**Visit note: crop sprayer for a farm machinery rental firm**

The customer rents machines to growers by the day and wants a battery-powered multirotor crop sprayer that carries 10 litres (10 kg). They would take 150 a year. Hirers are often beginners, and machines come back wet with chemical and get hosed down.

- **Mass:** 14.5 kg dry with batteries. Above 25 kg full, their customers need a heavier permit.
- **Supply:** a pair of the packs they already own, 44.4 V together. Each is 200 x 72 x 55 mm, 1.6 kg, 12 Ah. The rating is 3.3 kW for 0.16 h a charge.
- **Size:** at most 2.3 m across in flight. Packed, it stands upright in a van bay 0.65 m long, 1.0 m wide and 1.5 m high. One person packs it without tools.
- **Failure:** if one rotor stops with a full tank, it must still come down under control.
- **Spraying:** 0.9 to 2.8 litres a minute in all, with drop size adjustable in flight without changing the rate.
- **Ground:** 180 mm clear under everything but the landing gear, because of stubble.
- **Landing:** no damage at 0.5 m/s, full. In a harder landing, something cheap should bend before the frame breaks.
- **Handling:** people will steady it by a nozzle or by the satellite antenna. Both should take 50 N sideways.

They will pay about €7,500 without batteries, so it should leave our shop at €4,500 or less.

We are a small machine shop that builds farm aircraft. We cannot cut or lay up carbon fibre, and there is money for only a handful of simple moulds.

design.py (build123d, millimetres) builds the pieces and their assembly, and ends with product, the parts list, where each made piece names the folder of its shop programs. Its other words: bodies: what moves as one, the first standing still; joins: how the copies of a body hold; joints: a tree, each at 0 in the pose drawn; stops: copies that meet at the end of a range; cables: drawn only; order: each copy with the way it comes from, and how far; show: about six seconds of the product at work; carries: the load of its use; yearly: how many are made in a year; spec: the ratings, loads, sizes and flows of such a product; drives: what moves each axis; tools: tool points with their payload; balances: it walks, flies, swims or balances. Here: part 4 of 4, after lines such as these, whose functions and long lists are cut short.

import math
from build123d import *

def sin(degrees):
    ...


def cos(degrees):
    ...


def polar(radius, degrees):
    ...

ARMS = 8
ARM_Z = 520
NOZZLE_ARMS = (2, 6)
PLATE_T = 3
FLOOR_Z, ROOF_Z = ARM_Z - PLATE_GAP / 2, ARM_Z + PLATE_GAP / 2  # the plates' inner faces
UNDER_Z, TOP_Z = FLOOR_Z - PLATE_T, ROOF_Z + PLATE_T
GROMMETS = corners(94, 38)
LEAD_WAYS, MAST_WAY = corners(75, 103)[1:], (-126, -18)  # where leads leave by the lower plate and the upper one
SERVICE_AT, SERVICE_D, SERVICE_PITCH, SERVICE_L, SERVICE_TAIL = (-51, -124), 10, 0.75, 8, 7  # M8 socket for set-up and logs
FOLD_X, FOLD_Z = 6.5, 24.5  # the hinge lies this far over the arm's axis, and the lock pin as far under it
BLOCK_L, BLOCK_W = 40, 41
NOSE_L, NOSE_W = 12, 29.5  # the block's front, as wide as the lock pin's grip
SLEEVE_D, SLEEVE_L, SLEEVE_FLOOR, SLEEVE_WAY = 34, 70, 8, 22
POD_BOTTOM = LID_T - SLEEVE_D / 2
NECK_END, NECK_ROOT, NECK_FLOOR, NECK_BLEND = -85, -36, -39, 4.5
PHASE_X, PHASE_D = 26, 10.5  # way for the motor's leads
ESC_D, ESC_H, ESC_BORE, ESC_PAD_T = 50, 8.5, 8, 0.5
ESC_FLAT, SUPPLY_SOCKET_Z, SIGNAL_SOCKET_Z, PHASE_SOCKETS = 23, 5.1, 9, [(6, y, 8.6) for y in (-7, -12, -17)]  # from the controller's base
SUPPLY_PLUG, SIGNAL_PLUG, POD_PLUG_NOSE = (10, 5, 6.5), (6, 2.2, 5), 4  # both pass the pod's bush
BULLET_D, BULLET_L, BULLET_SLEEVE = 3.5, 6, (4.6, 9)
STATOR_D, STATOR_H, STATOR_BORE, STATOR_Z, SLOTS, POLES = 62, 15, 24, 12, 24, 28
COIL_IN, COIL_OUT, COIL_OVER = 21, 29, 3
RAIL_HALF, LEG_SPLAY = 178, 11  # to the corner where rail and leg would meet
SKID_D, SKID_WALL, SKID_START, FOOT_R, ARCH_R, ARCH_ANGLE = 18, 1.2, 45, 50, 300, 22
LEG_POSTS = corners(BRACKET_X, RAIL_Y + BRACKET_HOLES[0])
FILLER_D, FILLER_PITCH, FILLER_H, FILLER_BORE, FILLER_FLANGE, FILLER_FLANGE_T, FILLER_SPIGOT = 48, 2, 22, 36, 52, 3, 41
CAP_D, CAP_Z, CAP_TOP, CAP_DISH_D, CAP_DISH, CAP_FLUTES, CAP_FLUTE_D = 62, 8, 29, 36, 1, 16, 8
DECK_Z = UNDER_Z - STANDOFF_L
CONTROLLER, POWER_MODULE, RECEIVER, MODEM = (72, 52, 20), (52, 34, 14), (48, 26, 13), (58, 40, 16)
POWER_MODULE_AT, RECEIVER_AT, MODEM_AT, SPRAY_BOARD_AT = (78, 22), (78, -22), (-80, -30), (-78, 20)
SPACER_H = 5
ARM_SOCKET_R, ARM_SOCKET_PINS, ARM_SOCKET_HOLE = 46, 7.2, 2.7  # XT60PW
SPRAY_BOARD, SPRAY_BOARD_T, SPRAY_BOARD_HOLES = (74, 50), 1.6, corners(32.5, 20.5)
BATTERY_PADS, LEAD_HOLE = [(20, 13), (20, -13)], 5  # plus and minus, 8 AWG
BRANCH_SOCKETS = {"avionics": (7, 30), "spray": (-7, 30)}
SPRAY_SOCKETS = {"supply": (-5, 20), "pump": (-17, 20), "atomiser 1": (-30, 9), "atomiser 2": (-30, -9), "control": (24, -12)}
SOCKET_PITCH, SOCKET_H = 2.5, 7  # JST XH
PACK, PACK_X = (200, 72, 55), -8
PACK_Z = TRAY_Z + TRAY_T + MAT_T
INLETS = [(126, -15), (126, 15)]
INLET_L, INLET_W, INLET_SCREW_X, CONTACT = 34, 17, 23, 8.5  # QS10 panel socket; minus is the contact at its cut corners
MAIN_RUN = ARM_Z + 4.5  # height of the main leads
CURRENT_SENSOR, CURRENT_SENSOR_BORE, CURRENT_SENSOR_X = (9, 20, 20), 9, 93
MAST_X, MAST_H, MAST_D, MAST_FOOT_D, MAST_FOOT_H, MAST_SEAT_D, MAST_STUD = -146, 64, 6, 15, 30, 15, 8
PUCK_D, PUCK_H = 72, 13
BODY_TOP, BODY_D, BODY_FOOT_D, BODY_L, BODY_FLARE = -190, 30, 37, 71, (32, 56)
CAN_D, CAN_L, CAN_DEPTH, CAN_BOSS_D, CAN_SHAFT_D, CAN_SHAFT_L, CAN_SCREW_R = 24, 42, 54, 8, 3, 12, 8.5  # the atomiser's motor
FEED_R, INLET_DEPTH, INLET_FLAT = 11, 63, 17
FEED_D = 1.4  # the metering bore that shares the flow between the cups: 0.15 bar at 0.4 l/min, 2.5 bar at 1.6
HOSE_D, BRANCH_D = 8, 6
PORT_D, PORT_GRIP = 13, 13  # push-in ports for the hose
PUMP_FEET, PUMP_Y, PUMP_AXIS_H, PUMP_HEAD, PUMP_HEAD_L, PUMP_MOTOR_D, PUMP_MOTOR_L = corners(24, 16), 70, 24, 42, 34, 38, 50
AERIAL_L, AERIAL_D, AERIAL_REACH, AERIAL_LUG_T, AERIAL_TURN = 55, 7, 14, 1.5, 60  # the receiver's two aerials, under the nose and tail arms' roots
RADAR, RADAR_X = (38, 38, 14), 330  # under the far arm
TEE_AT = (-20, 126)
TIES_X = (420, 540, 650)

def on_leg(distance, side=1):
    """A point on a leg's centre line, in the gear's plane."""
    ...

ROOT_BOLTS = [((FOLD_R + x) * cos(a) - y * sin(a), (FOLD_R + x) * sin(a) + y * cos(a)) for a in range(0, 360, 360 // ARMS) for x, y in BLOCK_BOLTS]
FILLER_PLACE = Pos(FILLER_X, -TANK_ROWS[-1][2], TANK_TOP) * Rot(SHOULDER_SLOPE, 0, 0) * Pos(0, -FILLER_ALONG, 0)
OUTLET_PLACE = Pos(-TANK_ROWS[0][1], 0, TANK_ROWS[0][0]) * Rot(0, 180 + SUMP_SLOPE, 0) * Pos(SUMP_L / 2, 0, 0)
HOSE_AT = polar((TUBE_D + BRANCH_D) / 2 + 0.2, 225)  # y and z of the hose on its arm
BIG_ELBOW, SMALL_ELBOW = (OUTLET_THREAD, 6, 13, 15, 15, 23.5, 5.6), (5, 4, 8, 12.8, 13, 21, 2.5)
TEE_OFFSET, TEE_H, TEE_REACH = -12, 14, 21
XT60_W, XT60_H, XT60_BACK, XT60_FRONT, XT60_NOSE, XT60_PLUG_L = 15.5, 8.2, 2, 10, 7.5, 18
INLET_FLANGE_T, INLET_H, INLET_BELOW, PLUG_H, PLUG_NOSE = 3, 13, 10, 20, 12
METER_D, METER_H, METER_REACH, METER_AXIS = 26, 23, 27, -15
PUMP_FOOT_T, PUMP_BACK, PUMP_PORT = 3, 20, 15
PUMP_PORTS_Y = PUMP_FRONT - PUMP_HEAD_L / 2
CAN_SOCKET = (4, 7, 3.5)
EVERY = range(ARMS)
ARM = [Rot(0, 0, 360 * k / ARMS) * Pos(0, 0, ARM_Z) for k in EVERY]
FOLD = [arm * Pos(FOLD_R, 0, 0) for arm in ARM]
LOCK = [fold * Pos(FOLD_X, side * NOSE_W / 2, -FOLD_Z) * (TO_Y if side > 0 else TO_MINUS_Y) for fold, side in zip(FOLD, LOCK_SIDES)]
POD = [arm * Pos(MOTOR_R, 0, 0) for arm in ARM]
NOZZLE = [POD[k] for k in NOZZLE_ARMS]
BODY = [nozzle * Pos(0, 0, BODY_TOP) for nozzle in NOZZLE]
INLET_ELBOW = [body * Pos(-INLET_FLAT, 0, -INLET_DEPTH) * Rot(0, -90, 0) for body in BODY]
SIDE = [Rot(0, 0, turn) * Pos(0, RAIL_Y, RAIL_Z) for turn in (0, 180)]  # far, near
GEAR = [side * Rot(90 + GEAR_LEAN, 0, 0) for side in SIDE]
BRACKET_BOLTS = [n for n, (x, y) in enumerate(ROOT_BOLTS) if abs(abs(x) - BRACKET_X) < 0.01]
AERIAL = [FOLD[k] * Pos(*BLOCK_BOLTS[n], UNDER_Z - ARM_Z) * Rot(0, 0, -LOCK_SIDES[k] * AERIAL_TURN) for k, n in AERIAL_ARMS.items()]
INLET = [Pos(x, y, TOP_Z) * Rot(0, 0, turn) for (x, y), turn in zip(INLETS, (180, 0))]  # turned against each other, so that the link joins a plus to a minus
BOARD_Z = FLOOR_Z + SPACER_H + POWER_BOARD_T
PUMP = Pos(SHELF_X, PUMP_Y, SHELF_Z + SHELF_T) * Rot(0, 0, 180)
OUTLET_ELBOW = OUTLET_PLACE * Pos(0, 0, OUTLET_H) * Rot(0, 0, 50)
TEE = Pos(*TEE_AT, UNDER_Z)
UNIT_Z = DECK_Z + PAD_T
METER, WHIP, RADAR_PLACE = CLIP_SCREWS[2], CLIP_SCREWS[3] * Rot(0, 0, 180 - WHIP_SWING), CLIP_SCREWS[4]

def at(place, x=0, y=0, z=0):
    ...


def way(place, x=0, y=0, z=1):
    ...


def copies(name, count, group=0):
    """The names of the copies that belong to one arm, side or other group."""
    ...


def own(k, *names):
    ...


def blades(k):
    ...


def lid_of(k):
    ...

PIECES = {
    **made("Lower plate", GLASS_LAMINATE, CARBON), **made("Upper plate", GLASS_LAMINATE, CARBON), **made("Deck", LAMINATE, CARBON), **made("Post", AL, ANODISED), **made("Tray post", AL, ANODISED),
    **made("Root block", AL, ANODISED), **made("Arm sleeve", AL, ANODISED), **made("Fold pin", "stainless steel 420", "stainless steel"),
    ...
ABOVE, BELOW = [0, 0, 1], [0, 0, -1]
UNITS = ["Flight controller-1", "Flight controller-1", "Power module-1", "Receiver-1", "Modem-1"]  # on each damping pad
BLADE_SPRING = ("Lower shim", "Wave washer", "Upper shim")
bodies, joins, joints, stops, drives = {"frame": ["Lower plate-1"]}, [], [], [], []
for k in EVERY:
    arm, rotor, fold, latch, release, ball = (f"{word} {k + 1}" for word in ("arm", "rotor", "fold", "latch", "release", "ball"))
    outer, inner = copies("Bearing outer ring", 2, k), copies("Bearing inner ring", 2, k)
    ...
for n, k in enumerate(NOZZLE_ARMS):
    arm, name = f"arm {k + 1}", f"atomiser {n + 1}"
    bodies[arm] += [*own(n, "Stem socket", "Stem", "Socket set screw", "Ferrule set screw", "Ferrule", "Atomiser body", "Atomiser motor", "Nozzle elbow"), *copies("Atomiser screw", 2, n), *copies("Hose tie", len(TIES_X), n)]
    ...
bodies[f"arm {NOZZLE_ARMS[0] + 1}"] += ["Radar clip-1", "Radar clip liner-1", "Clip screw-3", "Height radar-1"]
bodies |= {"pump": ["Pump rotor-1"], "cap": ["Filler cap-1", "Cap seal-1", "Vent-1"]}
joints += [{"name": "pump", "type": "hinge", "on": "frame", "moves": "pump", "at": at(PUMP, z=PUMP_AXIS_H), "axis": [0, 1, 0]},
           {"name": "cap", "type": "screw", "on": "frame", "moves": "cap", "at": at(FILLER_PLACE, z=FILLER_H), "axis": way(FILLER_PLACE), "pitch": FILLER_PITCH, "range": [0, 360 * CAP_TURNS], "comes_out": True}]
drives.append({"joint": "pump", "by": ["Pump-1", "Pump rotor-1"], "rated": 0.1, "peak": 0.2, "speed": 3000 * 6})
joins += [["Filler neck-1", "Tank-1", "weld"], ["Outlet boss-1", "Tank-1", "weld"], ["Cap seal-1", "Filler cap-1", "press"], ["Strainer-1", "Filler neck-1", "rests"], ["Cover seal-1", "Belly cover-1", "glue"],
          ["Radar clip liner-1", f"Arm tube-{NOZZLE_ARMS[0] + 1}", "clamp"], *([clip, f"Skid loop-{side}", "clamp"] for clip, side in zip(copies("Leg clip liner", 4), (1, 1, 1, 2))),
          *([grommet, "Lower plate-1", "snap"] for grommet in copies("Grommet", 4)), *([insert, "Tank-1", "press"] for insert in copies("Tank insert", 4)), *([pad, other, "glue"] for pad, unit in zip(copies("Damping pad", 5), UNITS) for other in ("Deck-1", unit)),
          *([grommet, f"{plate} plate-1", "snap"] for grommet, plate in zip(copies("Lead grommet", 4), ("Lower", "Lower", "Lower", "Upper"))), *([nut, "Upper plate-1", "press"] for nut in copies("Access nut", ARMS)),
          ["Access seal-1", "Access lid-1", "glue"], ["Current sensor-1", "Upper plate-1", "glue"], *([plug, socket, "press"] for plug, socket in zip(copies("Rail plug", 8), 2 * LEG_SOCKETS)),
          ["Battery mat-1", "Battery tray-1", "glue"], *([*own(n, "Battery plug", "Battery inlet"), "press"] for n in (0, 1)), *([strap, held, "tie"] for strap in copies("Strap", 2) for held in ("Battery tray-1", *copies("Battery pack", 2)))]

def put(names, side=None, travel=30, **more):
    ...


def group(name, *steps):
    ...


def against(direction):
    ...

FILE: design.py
def arm_steps(k):
    n, out, across = k + 1, way(ARM[k], 1, 0, 0), way(ARM[k], 0, 1, 0)
    bearings, rivets = list(zip(copies("Bearing outer ring", 2, k), copies("Bearing inner ring", 2, k))), copies("Rivet", 4, k)
    return [group(f"bell {n}", put(f"Bell-{n}"), put(f"Motor shaft-{n}", ABOVE, 40)),
            group(f"motor {n}", put(f"Motor base-{n}"), put(list(bearings[0]), BELOW, 15), put(f"Bearing spacer-{n}", ABOVE, 20), put(list(bearings[1]), ABOVE, 15),
                  put(own(k, "Stator stack", "Stator windings", "Magnet ring"), ABOVE), put(f"@bell {n}", ABOVE, 40), put(f"Circlip-{n}", BELOW, 10)),
            group(f"lid {n}", put(lid_of(k)), put(f"Thermal pad-{n}", ABOVE, 5), put(f"Speed controller-{n}", ABOVE, 10), put(copies("Controller screw", 2, k), BELOW, 10),
                  put(f"Supply plug-{n}", against(out), 10), put(f"Signal plug-{n}", against(out), 10), put(copies("Phase plug", 3, k), path=[[round(-(BULLET_L + 0.5) * v, 3) for v in out], [0, 0, 10]])),
            group(f"pod {n}", put(f"Motor pod-{n}"), put(f"Pod bush-{n}", against(out), 60), put(f"Phase bush-{n}", BELOW, 25)),
            group(f"arm {n}", put(f"Arm tube-{n}"), put(f"Arm sleeve-{n}", against(out), 70), put(f"@pod {n}", out, 55), put(rivets[0::2], across, 15), put(rivets[1::2], against(across), 15),
                  put(f"@motor {n}", ABOVE, 25), put(copies("Motor screw", 4, k), BELOW), put(f"@lid {n}", BELOW, 20), put(copies("Lid screw", 4, k), BELOW, 15)),
            put(f"@arm {n}", out), put(f"Fold pin-{n}", against(across), 40), put(f"Fold clip-{n}", ABOVE, 12),
            put(own(k, "Lock pin", "Lock handle", "Lock button"), way(LOCK[k]), 40), put(f"Lock ball-{n}", out, 3),  # the ball comes out behind the far lug as the button is let go
            put(f"Arm plug-{n}", path=[[round(10 * v, 3) for v in out], [0, 0, 50]])]


def nozzle_steps(n):
    out = way(NOZZLE[n], 1, 0, 0)
    return [group(f"spinner {n + 1}", put(own(n, "Atomiser motor", "Atomiser shaft")), put(own(n, "Spindle"), BELOW, 15), put(own(n, "Spindle set screw"), out, 10)),
            group(f"atomiser {n + 1}", put(own(n, "Atomiser body")), put(f"@spinner {n + 1}", ABOVE, 105), put(copies("Atomiser screw", 2, n), BELOW, 25), put(own(n, "Nozzle elbow"), against(out), 10),
                  put(own(n, "Cup"), BELOW, 35), put(own(n, "Cup nut"), BELOW, 10), put(own(n, "Ferrule"), ABOVE, 15), put(own(n, "Stem"), ABOVE, 25),
                  put(own(n, "Stem socket"), ABOVE, 35), put(own(n, "Socket set screw", "Ferrule set screw"), out, 10)),
            put(f"@atomiser {n + 1}", BELOW, 20), put(copies("Hose tie", len(TIES_X), n), in_place="tied")]


def gear_steps(n):
    legs = [way(GEAR[n], -side * sin(LEG_SPLAY), cos(LEG_SPLAY), 0) for side in (1, -1)]
    sockets = [group(f"{hand.lower()} socket {n + 1}", put(own(n, f"{hand} leg socket")), put(upright, ABOVE, 25), put(level, way(SIDE[n], 0, 1, 0), 25))
               for hand, upright, level in zip(("Right", "Left"), copies("Rail plug", 2, n), copies("Rail plug", 2, n + 2))]
    return group(f"gear {n + 1}", put(own(n, "Skid loop")), *sockets, put(f"@right socket {n + 1}", legs[0], 60),
                 put(f"@left socket {n + 1}", legs[1], 60, turn={"at": at(GEAR[n], *on_leg(SKID_START, -1)), "axis": legs[1], "angle": 20}),
                 put(copies("Leg screw", 2, n), against(way(GEAR[n])), 35), put(copies("Leg nut", 2, n), way(GEAR[n]), 15))


def every(name, each=1):
    return copies(name, each * ARMS)


GEAR_BOLTS = [f"Frame bolt-{n + 1}" for n in (*BRACKET_BOLTS, *range(len(ROOT_BOLTS), len(ROOT_BOLTS + LEG_POSTS)))]
ORDER = [
    put("Lower plate-1"), put(copies("Grommet", 4) + copies("Lead grommet", 3), ABOVE, 10), put("Tee-1", BELOW, 10), put("Tee screw-1", BELOW, 20), put("Tee nut-1", ABOVE, 10),
    group("power board", put("Power board-1"), put(every("Arm socket"), ABOVE, 10)),
    put(copies("Board spacer", 4), ABOVE, 10), put(copies("Board screw", 4), BELOW, 20), put(every("Root block"), ABOVE), put(every("Side wall"), ABOVE, 55),
    put(copies("Post", 4) + copies("Tray post", 4), ABOVE, 10),
    group("roof", put("Upper plate-1"), put("Antenna mast-1", ABOVE, 10), put("Mast screw-1", BELOW, 15), put(copies("Battery inlet", 2), ABOVE, 15), put(copies("Inlet screw", 4), ABOVE, 20), put(copies("Inlet nut", 4), BELOW, 15),
          put(every("Access nut"), BELOW, 5), put("Current sensor-1", BELOW, 10), put("Lead grommet-4", ABOVE, 10), put("Service socket-1", BELOW, 12), put("Service nut-1", ABOVE, 8), put("Service cap-1", ABOVE, 8)),

    put("@roof", ABOVE), put([bolt for bolt in copies("Frame bolt", 36) if bolt not in GEAR_BOLTS], ABOVE, 55), put(copies("Receiver aerial", 2), BELOW, 15), put(copies("Frame nut", 28), BELOW, 15),
    put(copies("Leg bracket", 4), BELOW, 10), put(GEAR_BOLTS, ABOVE, 55),
    put("@power board", ABOVE, 45), put(copies("Board nut", 4), ABOVE, 40), put(copies("Deck standoff", 4), BELOW, 15),
    group("deck", put("Deck-1"), put(copies("Damping pad", 5), ABOVE, 5), put(UNITS[1:], ABOVE, 10), put(copies("Board spacer", 4, 1), ABOVE, 10), put(copies("Board screw", 4, 1), BELOW, 20),
          put("Spray board-1", ABOVE, 15), put(copies("Board nut", 4, 1), ABOVE, 10)),
    put("@deck", BELOW, 40), put(copies("Cover standoff", 4), BELOW, 15),
    group("cover", put("Belly cover-1"), put("Cover seal-1", ABOVE, 5)), put("@cover", BELOW, 50), put(copies("Cover screw", 4), BELOW, 15),
    gear_steps(0), gear_steps(1),
    group("undercarriage", put("Tank-1"), put("Filler neck-1", way(FILLER_PLACE), 10), put("Outlet boss-1", way(OUTLET_PLACE), 10), put("Outlet elbow-1", way(OUTLET_PLACE), 10), put(copies("Tank insert", 4), ABOVE, 15),
          put("Strainer-1", way(FILLER_PLACE), 50), put("@gear 1", ABOVE), put("@gear 2", ABOVE), put(copies("Tank washer", 4), ABOVE, 5), put(copies("Tank screw", 4), ABOVE, 35)),
    put("@undercarriage", BELOW, 25), put(copies("Bracket bolt", 2), [0, 1, 0], 40), put(copies("Bracket bolt", 2, 1), [0, -1, 0], 40),
    put(copies("Leg clip liner", 4), in_place="opened"), put(copies("Leg clip", 4), in_place="opened"), put("Pump shelf-1", way(GEAR[0]), 20), put(copies("Shelf screw", 2), against(way(GEAR[0])), 25),
    put(copies("Shelf nut", 2), way(GEAR[0]), 12), put(["Pump-1", "Pump rotor-1"], [0, -1, 0], 50), put(copies("Pump screw", 4), ABOVE, 15), put(copies("Pump nut", 4), BELOW, 10),
    put("Flow meter-1", way(GEAR[0]), 10), put("Clip screw-1", way(METER), 25), put("Whip antenna-1", way(GEAR[1]), 10), put("Clip screw-2", way(WHIP), 25),
    *(step for k in EVERY for step in arm_steps(k)), *nozzle_steps(0), *nozzle_steps(1),
    put("Radar clip liner-1", in_place="opened"), put("Radar clip-1", in_place="opened"), put("Height radar-1", BELOW, 10), put("Clip screw-3", ABOVE, 40), put("Satellite antenna-1", ABOVE, 15),
    group("cap", put("Filler cap-1"), put("Cap seal-1", against(way(FILLER_PLACE)), 20), put("Vent-1", way(FILLER_PLACE), 10)), put("@cap", way(FILLER_PLACE), FILLER_H - CAP_Z + 1),
    put(every("Lower clamp"), ABOVE, 10), *(put(every(name, 2), ABOVE, 15) for name in BLADE_SPRING), put([blade for k in EVERY for blade in blades(k)], ABOVE, 20), put(every("Upper clamp"), ABOVE, 5),
    put(every("Hub screw", 4) + every("Blade screw", 2), ABOVE, 25),
    group("access lid", put("Access lid-1"), put("Access seal-1", BELOW, 5)), put("@access lid", ABOVE, 15), put(every("Access screw"), ABOVE, 15),
    put(copies("Tray spacer", 4), ABOVE, 10), put("Battery tray-1", path=[[0, 0, 20], [0, -300, 0]]), put(copies("Tray screw", 4), ABOVE, 20), put("Battery mat-1", ABOVE, 20), put(copies("Battery pack", 2), ABOVE, 20), put(copies("Strap", 2), in_place="threaded"), put(copies("Buckle", 2), [0, -1, 0], 10), put(copies("Battery plug", 2), ABOVE, 15),
]

# Supply rails
#   44.4 V, 84 A in hover with a full tank and 195 A at peak: two like 6-cell packs in series, through their QS10 plugs (the isolator) to the power board, in 8 AWG silicone wire throughout.
#   44.4 V, fused 30 A on the power board: each arm. 44.4 V, fused 2 A: the power module. 44.4 V, fused 3 A: the spray board, which passes it on to the pump.
#   5 V, 3 A: from the power module to the flight controller, and from there to receiver, modem, satellite antenna, radar and flow meter.
#   12 V, 3 A: from the spray board's converter to the two atomisers.
# Loads and inputs
#   Each rotor (24 A from the supply at peak, 28 A in the phases): its 50 A speed controller in the pod, by two 14 AWG leads from an XT60 to an XT30 plug, a signal lead from the flight controller,
#   and three phase leads with bullet plugs. The speed controllers read the rotors from their back-EMF and brake them; there are no encoders or brakes.
#   Pump (1.4 A): its own driver, by a three-core lead from the spray board. Each atomiser (1.2 A at full flow, started by a ramp): a MOSFET on the spray board, by two wires through its arm and stem.
#   Current sensor, round the main plus lead: one lead to the power module, which counts the charge drawn and calls the aircraft home with a fifth left.
#   Flow meter, radar, satellite antenna, receiver, modem and service socket: one lead each to the flight controller. The receiver has a coaxial lead to each of its two aerials, and the modem one to its whip.
#   The stop switch is on the transmitter, and cuts all drives through the receiver.
# The leads have a braided sleeve where they cross a fold; a foam plug closes each root block round them, and silicone the small grommets; none of these is drawn
BEND = 3.8  # a lead's bend radius, in diameters
RED, DARK, WHITE, AMBER = "red rubber", "black rubber", "#eeeeea plastic", "#d6cf9a plastic"
POLARITY = ((1, RED), (-1, DARK))
AWG8, AWG14, AWG16, AWG22, SIGNAL, SENSOR, PUMP_LEAD = 6.2, 3.5, 2.4, 1.5, 2, 2.5, 3.5
BELLY_RUN, BAY_RUN, GEAR_RUN = UNDER_Z - 8, ARM_Z + 1, UNDER_Z - 15  # heights at which small leads cross the belly, the room between the plates and the leg brackets
BOW_X, BOW, BOW_SIDES = (97, 131), 32, (1, 1, -1, 1, 1, -1, -1, 1)  # every lead of an arm lies in a bow with 42 mm to give: folding draws 34, and lowering the pod's lid 30
PLUG_END, PLUG_Z = ARM_SOCKET_R + XT60_FRONT + XT60_PLUG_L, BOARD_Z + XT60_H / 2 - ARM_Z
ESC_Z = POD_BOTTOM + ESC_PAD_T
PACK_END, PACK_TOP = PACK_X + PACK[0] / 2, PACK_Z + PACK[2]


def run(body, place, *points):
    return [(body, (place * Pos(*point)).position) for point in points]


def fixed(*points):
    return run("frame", Location(), *points)


def cable(d, finish, *runs):
    """A lead laid in straights from corner to corner, with each corner rounded."""
    owners, points = zip(*(corner for part in runs for corner in part))
    legs = [b - a for a, b in zip(points, points[1:])]
    setbacks = [0, *(BEND * d * math.tan(math.radians(u.get_angle(v)) / 2) for u, v in zip(legs, legs[1:])), 0]
    shares = [min(1, leg.length / (a + b)) if a + b else 1 for leg, a, b in zip(legs, setbacks, setbacks[1:])]
    setbacks = [setback * min(shares[max(k - 1, 0):k + 1]) for k, setback in enumerate(setbacks)]
    through = []
    for k, leg in enumerate(legs):
        heading = leg.normalized()
        for body, point in ((owners[k], points[k] + heading * setbacks[k]), (owners[k + 1], points[k + 1] - heading * setbacks[k + 1])):
            if through and (point - Vector(through[-1][1])).length < 1:
                if k < len(legs) - 1:
                    continue
                through.pop()
            through.append([body, [round(v, 2) for v in point], [round(v, 4) for v in heading]])
    return {"d": d, "finish": finish, "through": through}


def along_arm(k, bow, root, tip):
    """Round the bow, then through the root block's window, the sleeve and the tube to the way into the pod; bow, root and tip are y and z there."""
    arm, side, (y, z) = f"arm {k + 1}", BOW_SIDES[k], bow
    near, far, out = BOW_X[0] - side * y, BOW_X[1] + side * y, y + side * BOW
    return (run("frame", ARM[k], (near, y, z), (near, out, z), (far, out, z), (far, y, z), (far + 18, y, z)) + run("frame", FOLD[k], (-BLOCK_L + 8, *root), (-NOSE_L, *root))
            + run(arm, FOLD[k], (SLEEVE_L / 2, *root)) + run(arm, POD[k], (NECK_END, *tip)))


def up_grommet(n, angle, radius=5, low=BELLY_RUN, high=BAY_RUN):
    x, y = (a + b for a, b in zip(GROMMETS[n], polar(radius, angle)))
    return fixed((x, y, low), (x, y, high))


def down_way(n, angle, radius=2, high=BAY_RUN, low=GEAR_RUN):
    x, y = (a + b for a, b in zip(LEAD_WAYS[n], polar(radius, angle)))
    return fixed((x, y, high), (x, y, low))


def past_hinge(k, y):
    """Outside the fold and across the hinge's axis, so that folding draws nothing."""
    return run("frame", FOLD[k], (-34, y, -28), (-22, y, FOLD_Z), (0, y, FOLD_Z)) + run(f"arm {k + 1}", FOLD[k], (34, y, FOLD_Z))


def from_controller(end, y):
    """Out of the upper row of the flight controller's sockets, and up over its neighbours."""
    x, z = end * (CONTROLLER[0] / 2 - 1), UNIT_Z + CONTROLLER[2] - 4.5
    return fixed((x, y, z), (x + 4 * end, y, z), (x + 14 * end, y, BELLY_RUN))


def unit_pin(place, size, end, y, out=0):
    return place[0] + end * (size[0] / 2 - 1 + out), y, UNIT_Z + size[2] / 2


def spray_pin(name, pin=0, rise=0):
    x, y = (a + b for a, b in zip(SPRAY_BOARD_AT, SPRAY_SOCKETS[name]))
    dx, dy = (pin * SOCKET_PITCH, 0) if name in ("supply", "pump") else (0, pin * SOCKET_PITCH)
    return x + dx, y + dy, DECK_Z + SPACER_H + SPRAY_BOARD_T + SOCKET_H + rise


def from_branch(name, side):
    x, y = BRANCH_SOCKETS[name][0] - side * SOCKET_PITCH / 2, BRANCH_SOCKETS[name][1]
    return fixed((x, y, BOARD_Z + SOCKET_H), (x, y, BAY_RUN + 4 + side))


CABLES = []
for k in EVERY:  # supply, signal and phase leads of each rotor
    arm, n = f"arm {k + 1}", k // 2
    end, flank = (math.copysign(1, v) for v in GROMMETS[n])
    for side, colour in POLARITY:
        y, tip = -side * ARM_SOCKET_PINS / 2, (-side * 2, ESC_Z + SUPPLY_SOCKET_Z)
        CABLES.append(cable(AWG14, colour, run("frame", ARM[k], (PLUG_END, y, PLUG_Z)), along_arm(k, (y, PLUG_Z), (y, 5), tip), run(arm, POD[k], (-ESC_FLAT - SUPPLY_PLUG[2], *tip))))
    outer, tip = k % 4 in (1, 2), (0, ESC_Z + SIGNAL_SOCKET_Z)
    CABLES.append(cable(SIGNAL, WHITE, from_controller(end, flank * (19 if outer else 16)), up_grommet(n, 90 * flank - end * flank * (15 if outer else -35), high=ARM_Z - 1 + 2 * outer), run("frame", ARM[k], (PLUG_END + 3, 0, -1.5)),
                        along_arm(k, (0, -3.5), (0, 8), tip), run(arm, POD[k], (-ESC_FLAT - SIGNAL_PLUG[2], *tip))))
    for lane, (x, y, z) in zip((-1, 0, 1), PHASE_SOCKETS):  # half a turn round the pod, which lets the lid down far enough to draw the plugs
        start, back, flank, level = (PHASE_X + 0.5 + 1.2 * lane, 2.2 * lane - 0.5), -14.5 - 2.5 * lane, 10.5 + 2.5 * lane, ESC_Z + ESC_H + 1.3
        CABLES.append(cable(AWG16, DARK, run(arm, POD[k], (*start, STATOR_Z - COIL_OVER), (*start, level), (8 + 1.2 * lane, flank, level), (back, flank, level), (back, y, level), (x - BULLET_SLEEVE[1], y, ESC_Z + z))))

for place, pad, (_, main) in zip(INLET[::-1], BATTERY_PADS, POLARITY):  # each pack's two leads, plus always to the square end of its plug, and the main lead from its inlet's inner contact
    middle, y, _ = at(place)
    for side, colour in POLARITY:
        x = at(place, -side * CONTACT)[0]
        inner = math.copysign(1, middle - x)
        CABLES.append(cable(AWG8, colour, fixed((PACK_END, y * (1.5 - inner / 4), PACK_TOP - 9 - 3 * inner), (x, y, PACK_TOP - 9 - 3 * inner), (x, y, TOP_Z + INLET_H + PLUG_H))))
    CABLES.append(cable(AWG8, main, fixed((middle - CONTACT, y, TOP_Z - INLET_BELOW), (middle - CONTACT - 9, y, MAIN_RUN), (pad[0] + 45, y, MAIN_RUN), (*pad, ARM_Z + 20), (*pad, BOARD_Z))))
# The link that puts the packs in series joins the outer contacts: the near inlet's plus and the far one's minus.
CABLES.append(cable(AWG8, RED, run("frame", INLET[0], (-CONTACT, -INLET_W / 2, -PLATE_T - 3.3)), run("frame", INLET[1], (CONTACT, -INLET_W / 2, -PLATE_T - 3.3))))

for side, colour in POLARITY:  # the two fused branches
    inlet = [unit_pin(POWER_MODULE_AT, POWER_MODULE, 1, POWER_MODULE_AT[1] + 6 + 2 * side, out) for out in (9, 0)]
    CABLES += [cable(AWG22, colour, from_branch("avionics", side), up_grommet(0, 210 + 15 * side, high=BAY_RUN + 4 + side)[::-1], fixed((*inlet[0][:2], BELLY_RUN), *inlet)),
               cable(AWG22, colour, from_branch("spray", side), up_grommet(1, 15 * side, low=UNDER_Z - 2, high=BAY_RUN + 4 + side)[::-1], fixed(spray_pin("supply", -side / 2, 4), spray_pin("supply", -side / 2)))]

for place, size, end, y, d in ((POWER_MODULE_AT, POWER_MODULE, -1, 12, SENSOR), (RECEIVER_AT, RECEIVER, -1, -16, SIGNAL), (MODEM_AT, MODEM, 1, -18, SENSOR)):  # from the units to the flight controller
    pin = unit_pin(place, size, end, y)
    CABLES.append(cable(d, DARK, fixed(pin, (-end * (CONTROLLER[0] / 2 - 1), y, pin[2]))))

for n, (hand, aerial_place) in enumerate(zip((1, -1), AERIAL)):  # the receiver's two aerials
    pin = [unit_pin(RECEIVER_AT, RECEIVER, 1, RECEIVER_AT[1] + 2 - 4 * hand, out) for out in (0, 11)]
    CABLES.append(cable(SIGNAL, DARK, fixed(*pin, (*pin[1][:2], BELLY_RUN)), up_grommet(3, 100 + 30 * hand, 4, high=BAY_RUN + 4), down_way(2 - n, 90, high=BAY_RUN + 4),
                        fixed((hand * 140, -100, GEAR_RUN), (hand * 196, -70, GEAR_RUN)), run("frame", aerial_place, (AERIAL_REACH + 16, 0, -8), (AERIAL_REACH + AERIAL_D / 2, 0, -8))))

FAR_ARM = NOZZLE_ARMS[0]
PUCK_EDGE, PUCK_Z = MAST_X - PUCK_D / 2, TOP_Z + MAST_H + 5
SENSOR_PIN = (CURRENT_SENSOR_X, INLETS[1][1] + CURRENT_SENSOR[1] / 2, ROOF_Z - 5)
CABLES += [
    cable(SIGNAL, WHITE, fixed(spray_pin("control"), spray_pin("control", rise=8)), from_controller(-1, spray_pin("control")[1])[:1]),
    cable(SIGNAL, DARK, fixed(SENSOR_PIN), up_grommet(0, 0, 0, high=SENSOR_PIN[2])[::-1],
          fixed((unit_pin(POWER_MODULE_AT, POWER_MODULE, 1, 33, 11)[0], 33, BELLY_RUN + 1), *(unit_pin(POWER_MODULE_AT, POWER_MODULE, 1, 33, out) for out in (11, 0)))),
    cable(SENSOR, DARK, from_controller(-1, -9), up_grommet(2, 330, 5, high=BAY_RUN + 1), fixed((*SERVICE_AT, BAY_RUN + 1), (*SERVICE_AT, ROOF_Z - SERVICE_TAIL))),
    cable(SENSOR, DARK, from_controller(-1, -12), up_grommet(2, 130, 4, high=BAY_RUN + 2),
          fixed((*MAST_WAY, BAY_RUN + 2), (*MAST_WAY, TOP_Z + 11), (MAST_X - 24, -22, TOP_Z + 6), (PUCK_EDGE - 16, -14, PUCK_Z - 32), (PUCK_EDGE - 14, 0, PUCK_Z), (PUCK_EDGE, 0, PUCK_Z))),
    cable(SENSOR, DARK, from_controller(-1, 13), up_grommet(1, 20, 5, high=BAY_RUN + 4), down_way(0, 0, 2.4, BAY_RUN + 4, GEAR_RUN - 2), past_hinge(FAR_ARM, 38),
          run(f"arm {FAR_ARM + 1}", FOLD[FAR_ARM], (44, 38, -24)), run(f"arm {FAR_ARM + 1}", RADAR_PLACE, (0, -RADAR[1] / 2 - 36, -RADAR[2] / 2), (0, -RADAR[1] / 2, -RADAR[2] / 2))),
    cable(SIGNAL, DARK, from_controller(-1, 10), up_grommet(1, 0, 0, high=BAY_RUN + 6), down_way(0, 100, 2.6, BAY_RUN + 6), fixed((-130, 106, GEAR_RUN), (-206, 84, GEAR_RUN + 4), (-212, 86, 420)),
          run("frame", METER, (0, 0, -METER_H - 12), (0, 0, -METER_H))),
    cable(SIGNAL, DARK, fixed(*(unit_pin(MODEM_AT, MODEM, -1, -32, out) for out in (0, 10)), (-118, -34, UNDER_Z - 4.5)), up_grommet(2, 0, 0, UNDER_Z - 4.5, BAY_RUN + 7), down_way(1, 270, high=BAY_RUN + 7),
          fixed((-130, -106, GEAR_RUN), (-204, -94, GEAR_RUN), (-200, -94, 420)), run("frame", WHIP, (0, 30, -10), (0, 5.5, -10))),
    cable(PUMP_LEAD, DARK, fixed(spray_pin("pump"), spray_pin("pump", rise=48)), down_way(0, 225, 1.8, BAY_RUN + 9), fixed((-130, 100, GEAR_RUN), (-200, 80, GEAR_RUN), (-204, 76, 400)),
          run("frame", PUMP, (0, 0, 90), (0, 0, PUMP_AXIS_H + PUMP_MOTOR_D / 2))),
    # Hoses: tank to pump, pump to flow meter, and on to the tee
    cable(HOSE_D, AMBER, run("frame", OUTLET_ELBOW, (BIG_ELBOW[5] - 15, 0, BIG_ELBOW[4]), (BIG_ELBOW[5] + 35, 0, BIG_ELBOW[4])),
          run("frame", PUMP, *((-PUMP_HEAD / 2 - out, PUMP_PORTS_Y, PUMP_AXIS_H) for out in (42, PUMP_PORT - PORT_GRIP)))),
    cable(HOSE_D, AMBER, run("frame", PUMP, *((0, PUMP_PORTS_Y, PUMP_AXIS_H + PUMP_HEAD / 2 + PUMP_PORT + out) for out in (-PORT_GRIP, 3))), run("frame", METER, (0, -METER_REACH - 5, METER_AXIS), (0, PORT_GRIP - METER_REACH, METER_AXIS))),
    cable(HOSE_D, AMBER, run("frame", METER, (0, METER_REACH - PORT_GRIP, METER_AXIS), (0, METER_REACH + 40, METER_AXIS)), fixed((-188, 98, 478), (-114, 116, 483)),
          run("frame", TEE, *((TEE_OFFSET - reach, 0, -TEE_H / 2) for reach in (TEE_REACH + 20, 8)))),
]

for n, k in enumerate(NOZZLE_ARMS):  # each atomiser's two wires, and its hose
    arm, name, hand = f"arm {k + 1}", f"atomiser {n + 1}", (1, -1)[n]
    for side, colour in POLARITY:
        CABLES.append(cable(AWG22, colour, fixed(spray_pin(name, side / 2), spray_pin(name, side / 2, (4, 10)[n])), up_grommet(n + 1, 255 + 12 * side, low=UNDER_Z - (2, 6.4)[n], high=BAY_RUN + 5 + side),
                            run("frame", ARM[k], (PLUG_END + 4, side * 0.8, 3)), along_arm(k, (side * 0.8, -1), (side * 2.6, 8.3), (side * 0.8, -2.8)),
                            run(arm, POD[k], (0, side * 0.8, -2.8), (0, side * 0.8, BODY_TOP - CAN_DEPTH + CAN_L + CAN_SOCKET[2]))))
    y, z = -hand * HOSE_AT[0], HOSE_AT[1]
    start = run("frame", TEE, (TEE_OFFSET, hand * 6, -TEE_H / 2), (TEE_OFFSET, hand * (TEE_REACH + (2, 22)[n]), -TEE_H / 2))
    under_cover = fixed((TEE_AT[0] + TEE_OFFSET, 83, 445), (TEE_AT[0] + TEE_OFFSET, -68, 445), (TEE_AT[0] + TEE_OFFSET, -100, 478)) if n else []
    CABLES.append(cable(BRANCH_D, WHITE, start, under_cover, past_hinge(k, hand * 31), run(arm, ARM[k], (RADAR_X - 40, hand * 18, -16), (RADAR_X + 20, hand * 16, -16), (TIES_X[0] - 20, y, z), (TIES_X[-1] + 5, y, z)),
                        run(arm, POD[k], (-60, hand * 17, -24), (-8, hand * 21, -26), (-6, hand * 16, -140)), run(arm, INLET_ELBOW[n], (SMALL_ELBOW[5] + 35, 0, SMALL_ELBOW[4]), (SMALL_ELBOW[5] - 15, 0, SMALL_ELBOW[4]))))

PEAK_THRUST = 55  # newtons a rotor
ROTORS = [f"rotor {k + 1}" for k in EVERY]


def running(rotors, spray):
    return {**dict.fromkeys(ROTORS, rotors), **dict.fromkeys(("pump", "atomiser 1", "atomiser 2"), spray)}


product = {
    "name": "Eight-rotor crop sprayer",
    "yearly": 150,
    "pieces": PIECES,
    "bodies": bodies,
    "joins": joins,
    "joints": joints,
    "stops": stops,
    "drives": drives,
    "tools": [{"on": "Tank-1", "at": [0, 0, 355], "payload_kg": 10}],
    "carries": [{"on": ["Tank-1"], "newtons": 98}],
    "balances": True,
    "cables": CABLES,
    "order": ORDER,
    "show": [{"move": running(720, 0), "seconds": 2}, {"move": running(3600, 2880), "seconds": 4, "steady": True}],
    "spec": {
        "grams": 14500,
        "volts": 44.4, "watts": 3300, "run_hours": 0.16,
        "loads": [{"on": f"Motor pod-{k + 1}", "newtons": PEAK_THRUST, "way": ABOVE, "at": at(POD[k])} for k in (0, 1)]
        + [{"in": "Tank-1", "bar": 0.02}, {"in": "Belly cover-1", "bar": 0}],  # the tank is vented, and the cover only keeps spray out
        "flows": [{"of": "water", "bar": 0, "in": at(FILLER_PLACE, z=FILLER_H - 4), "out": at(OUTLET_ELBOW, BIG_ELBOW[5] - 2, 0, BIG_ELBOW[4]), "bore": 5},
                  *({"of": "water", "bar": 0.3, "in": at(elbow, SMALL_ELBOW[5] - 2, 0, SMALL_ELBOW[4]), "out": at(body, -FEED_R, 0, 1 - BODY_L), "bore": FEED_D} for elbow, body in zip(INLET_ELBOW, BODY))],
    },
}
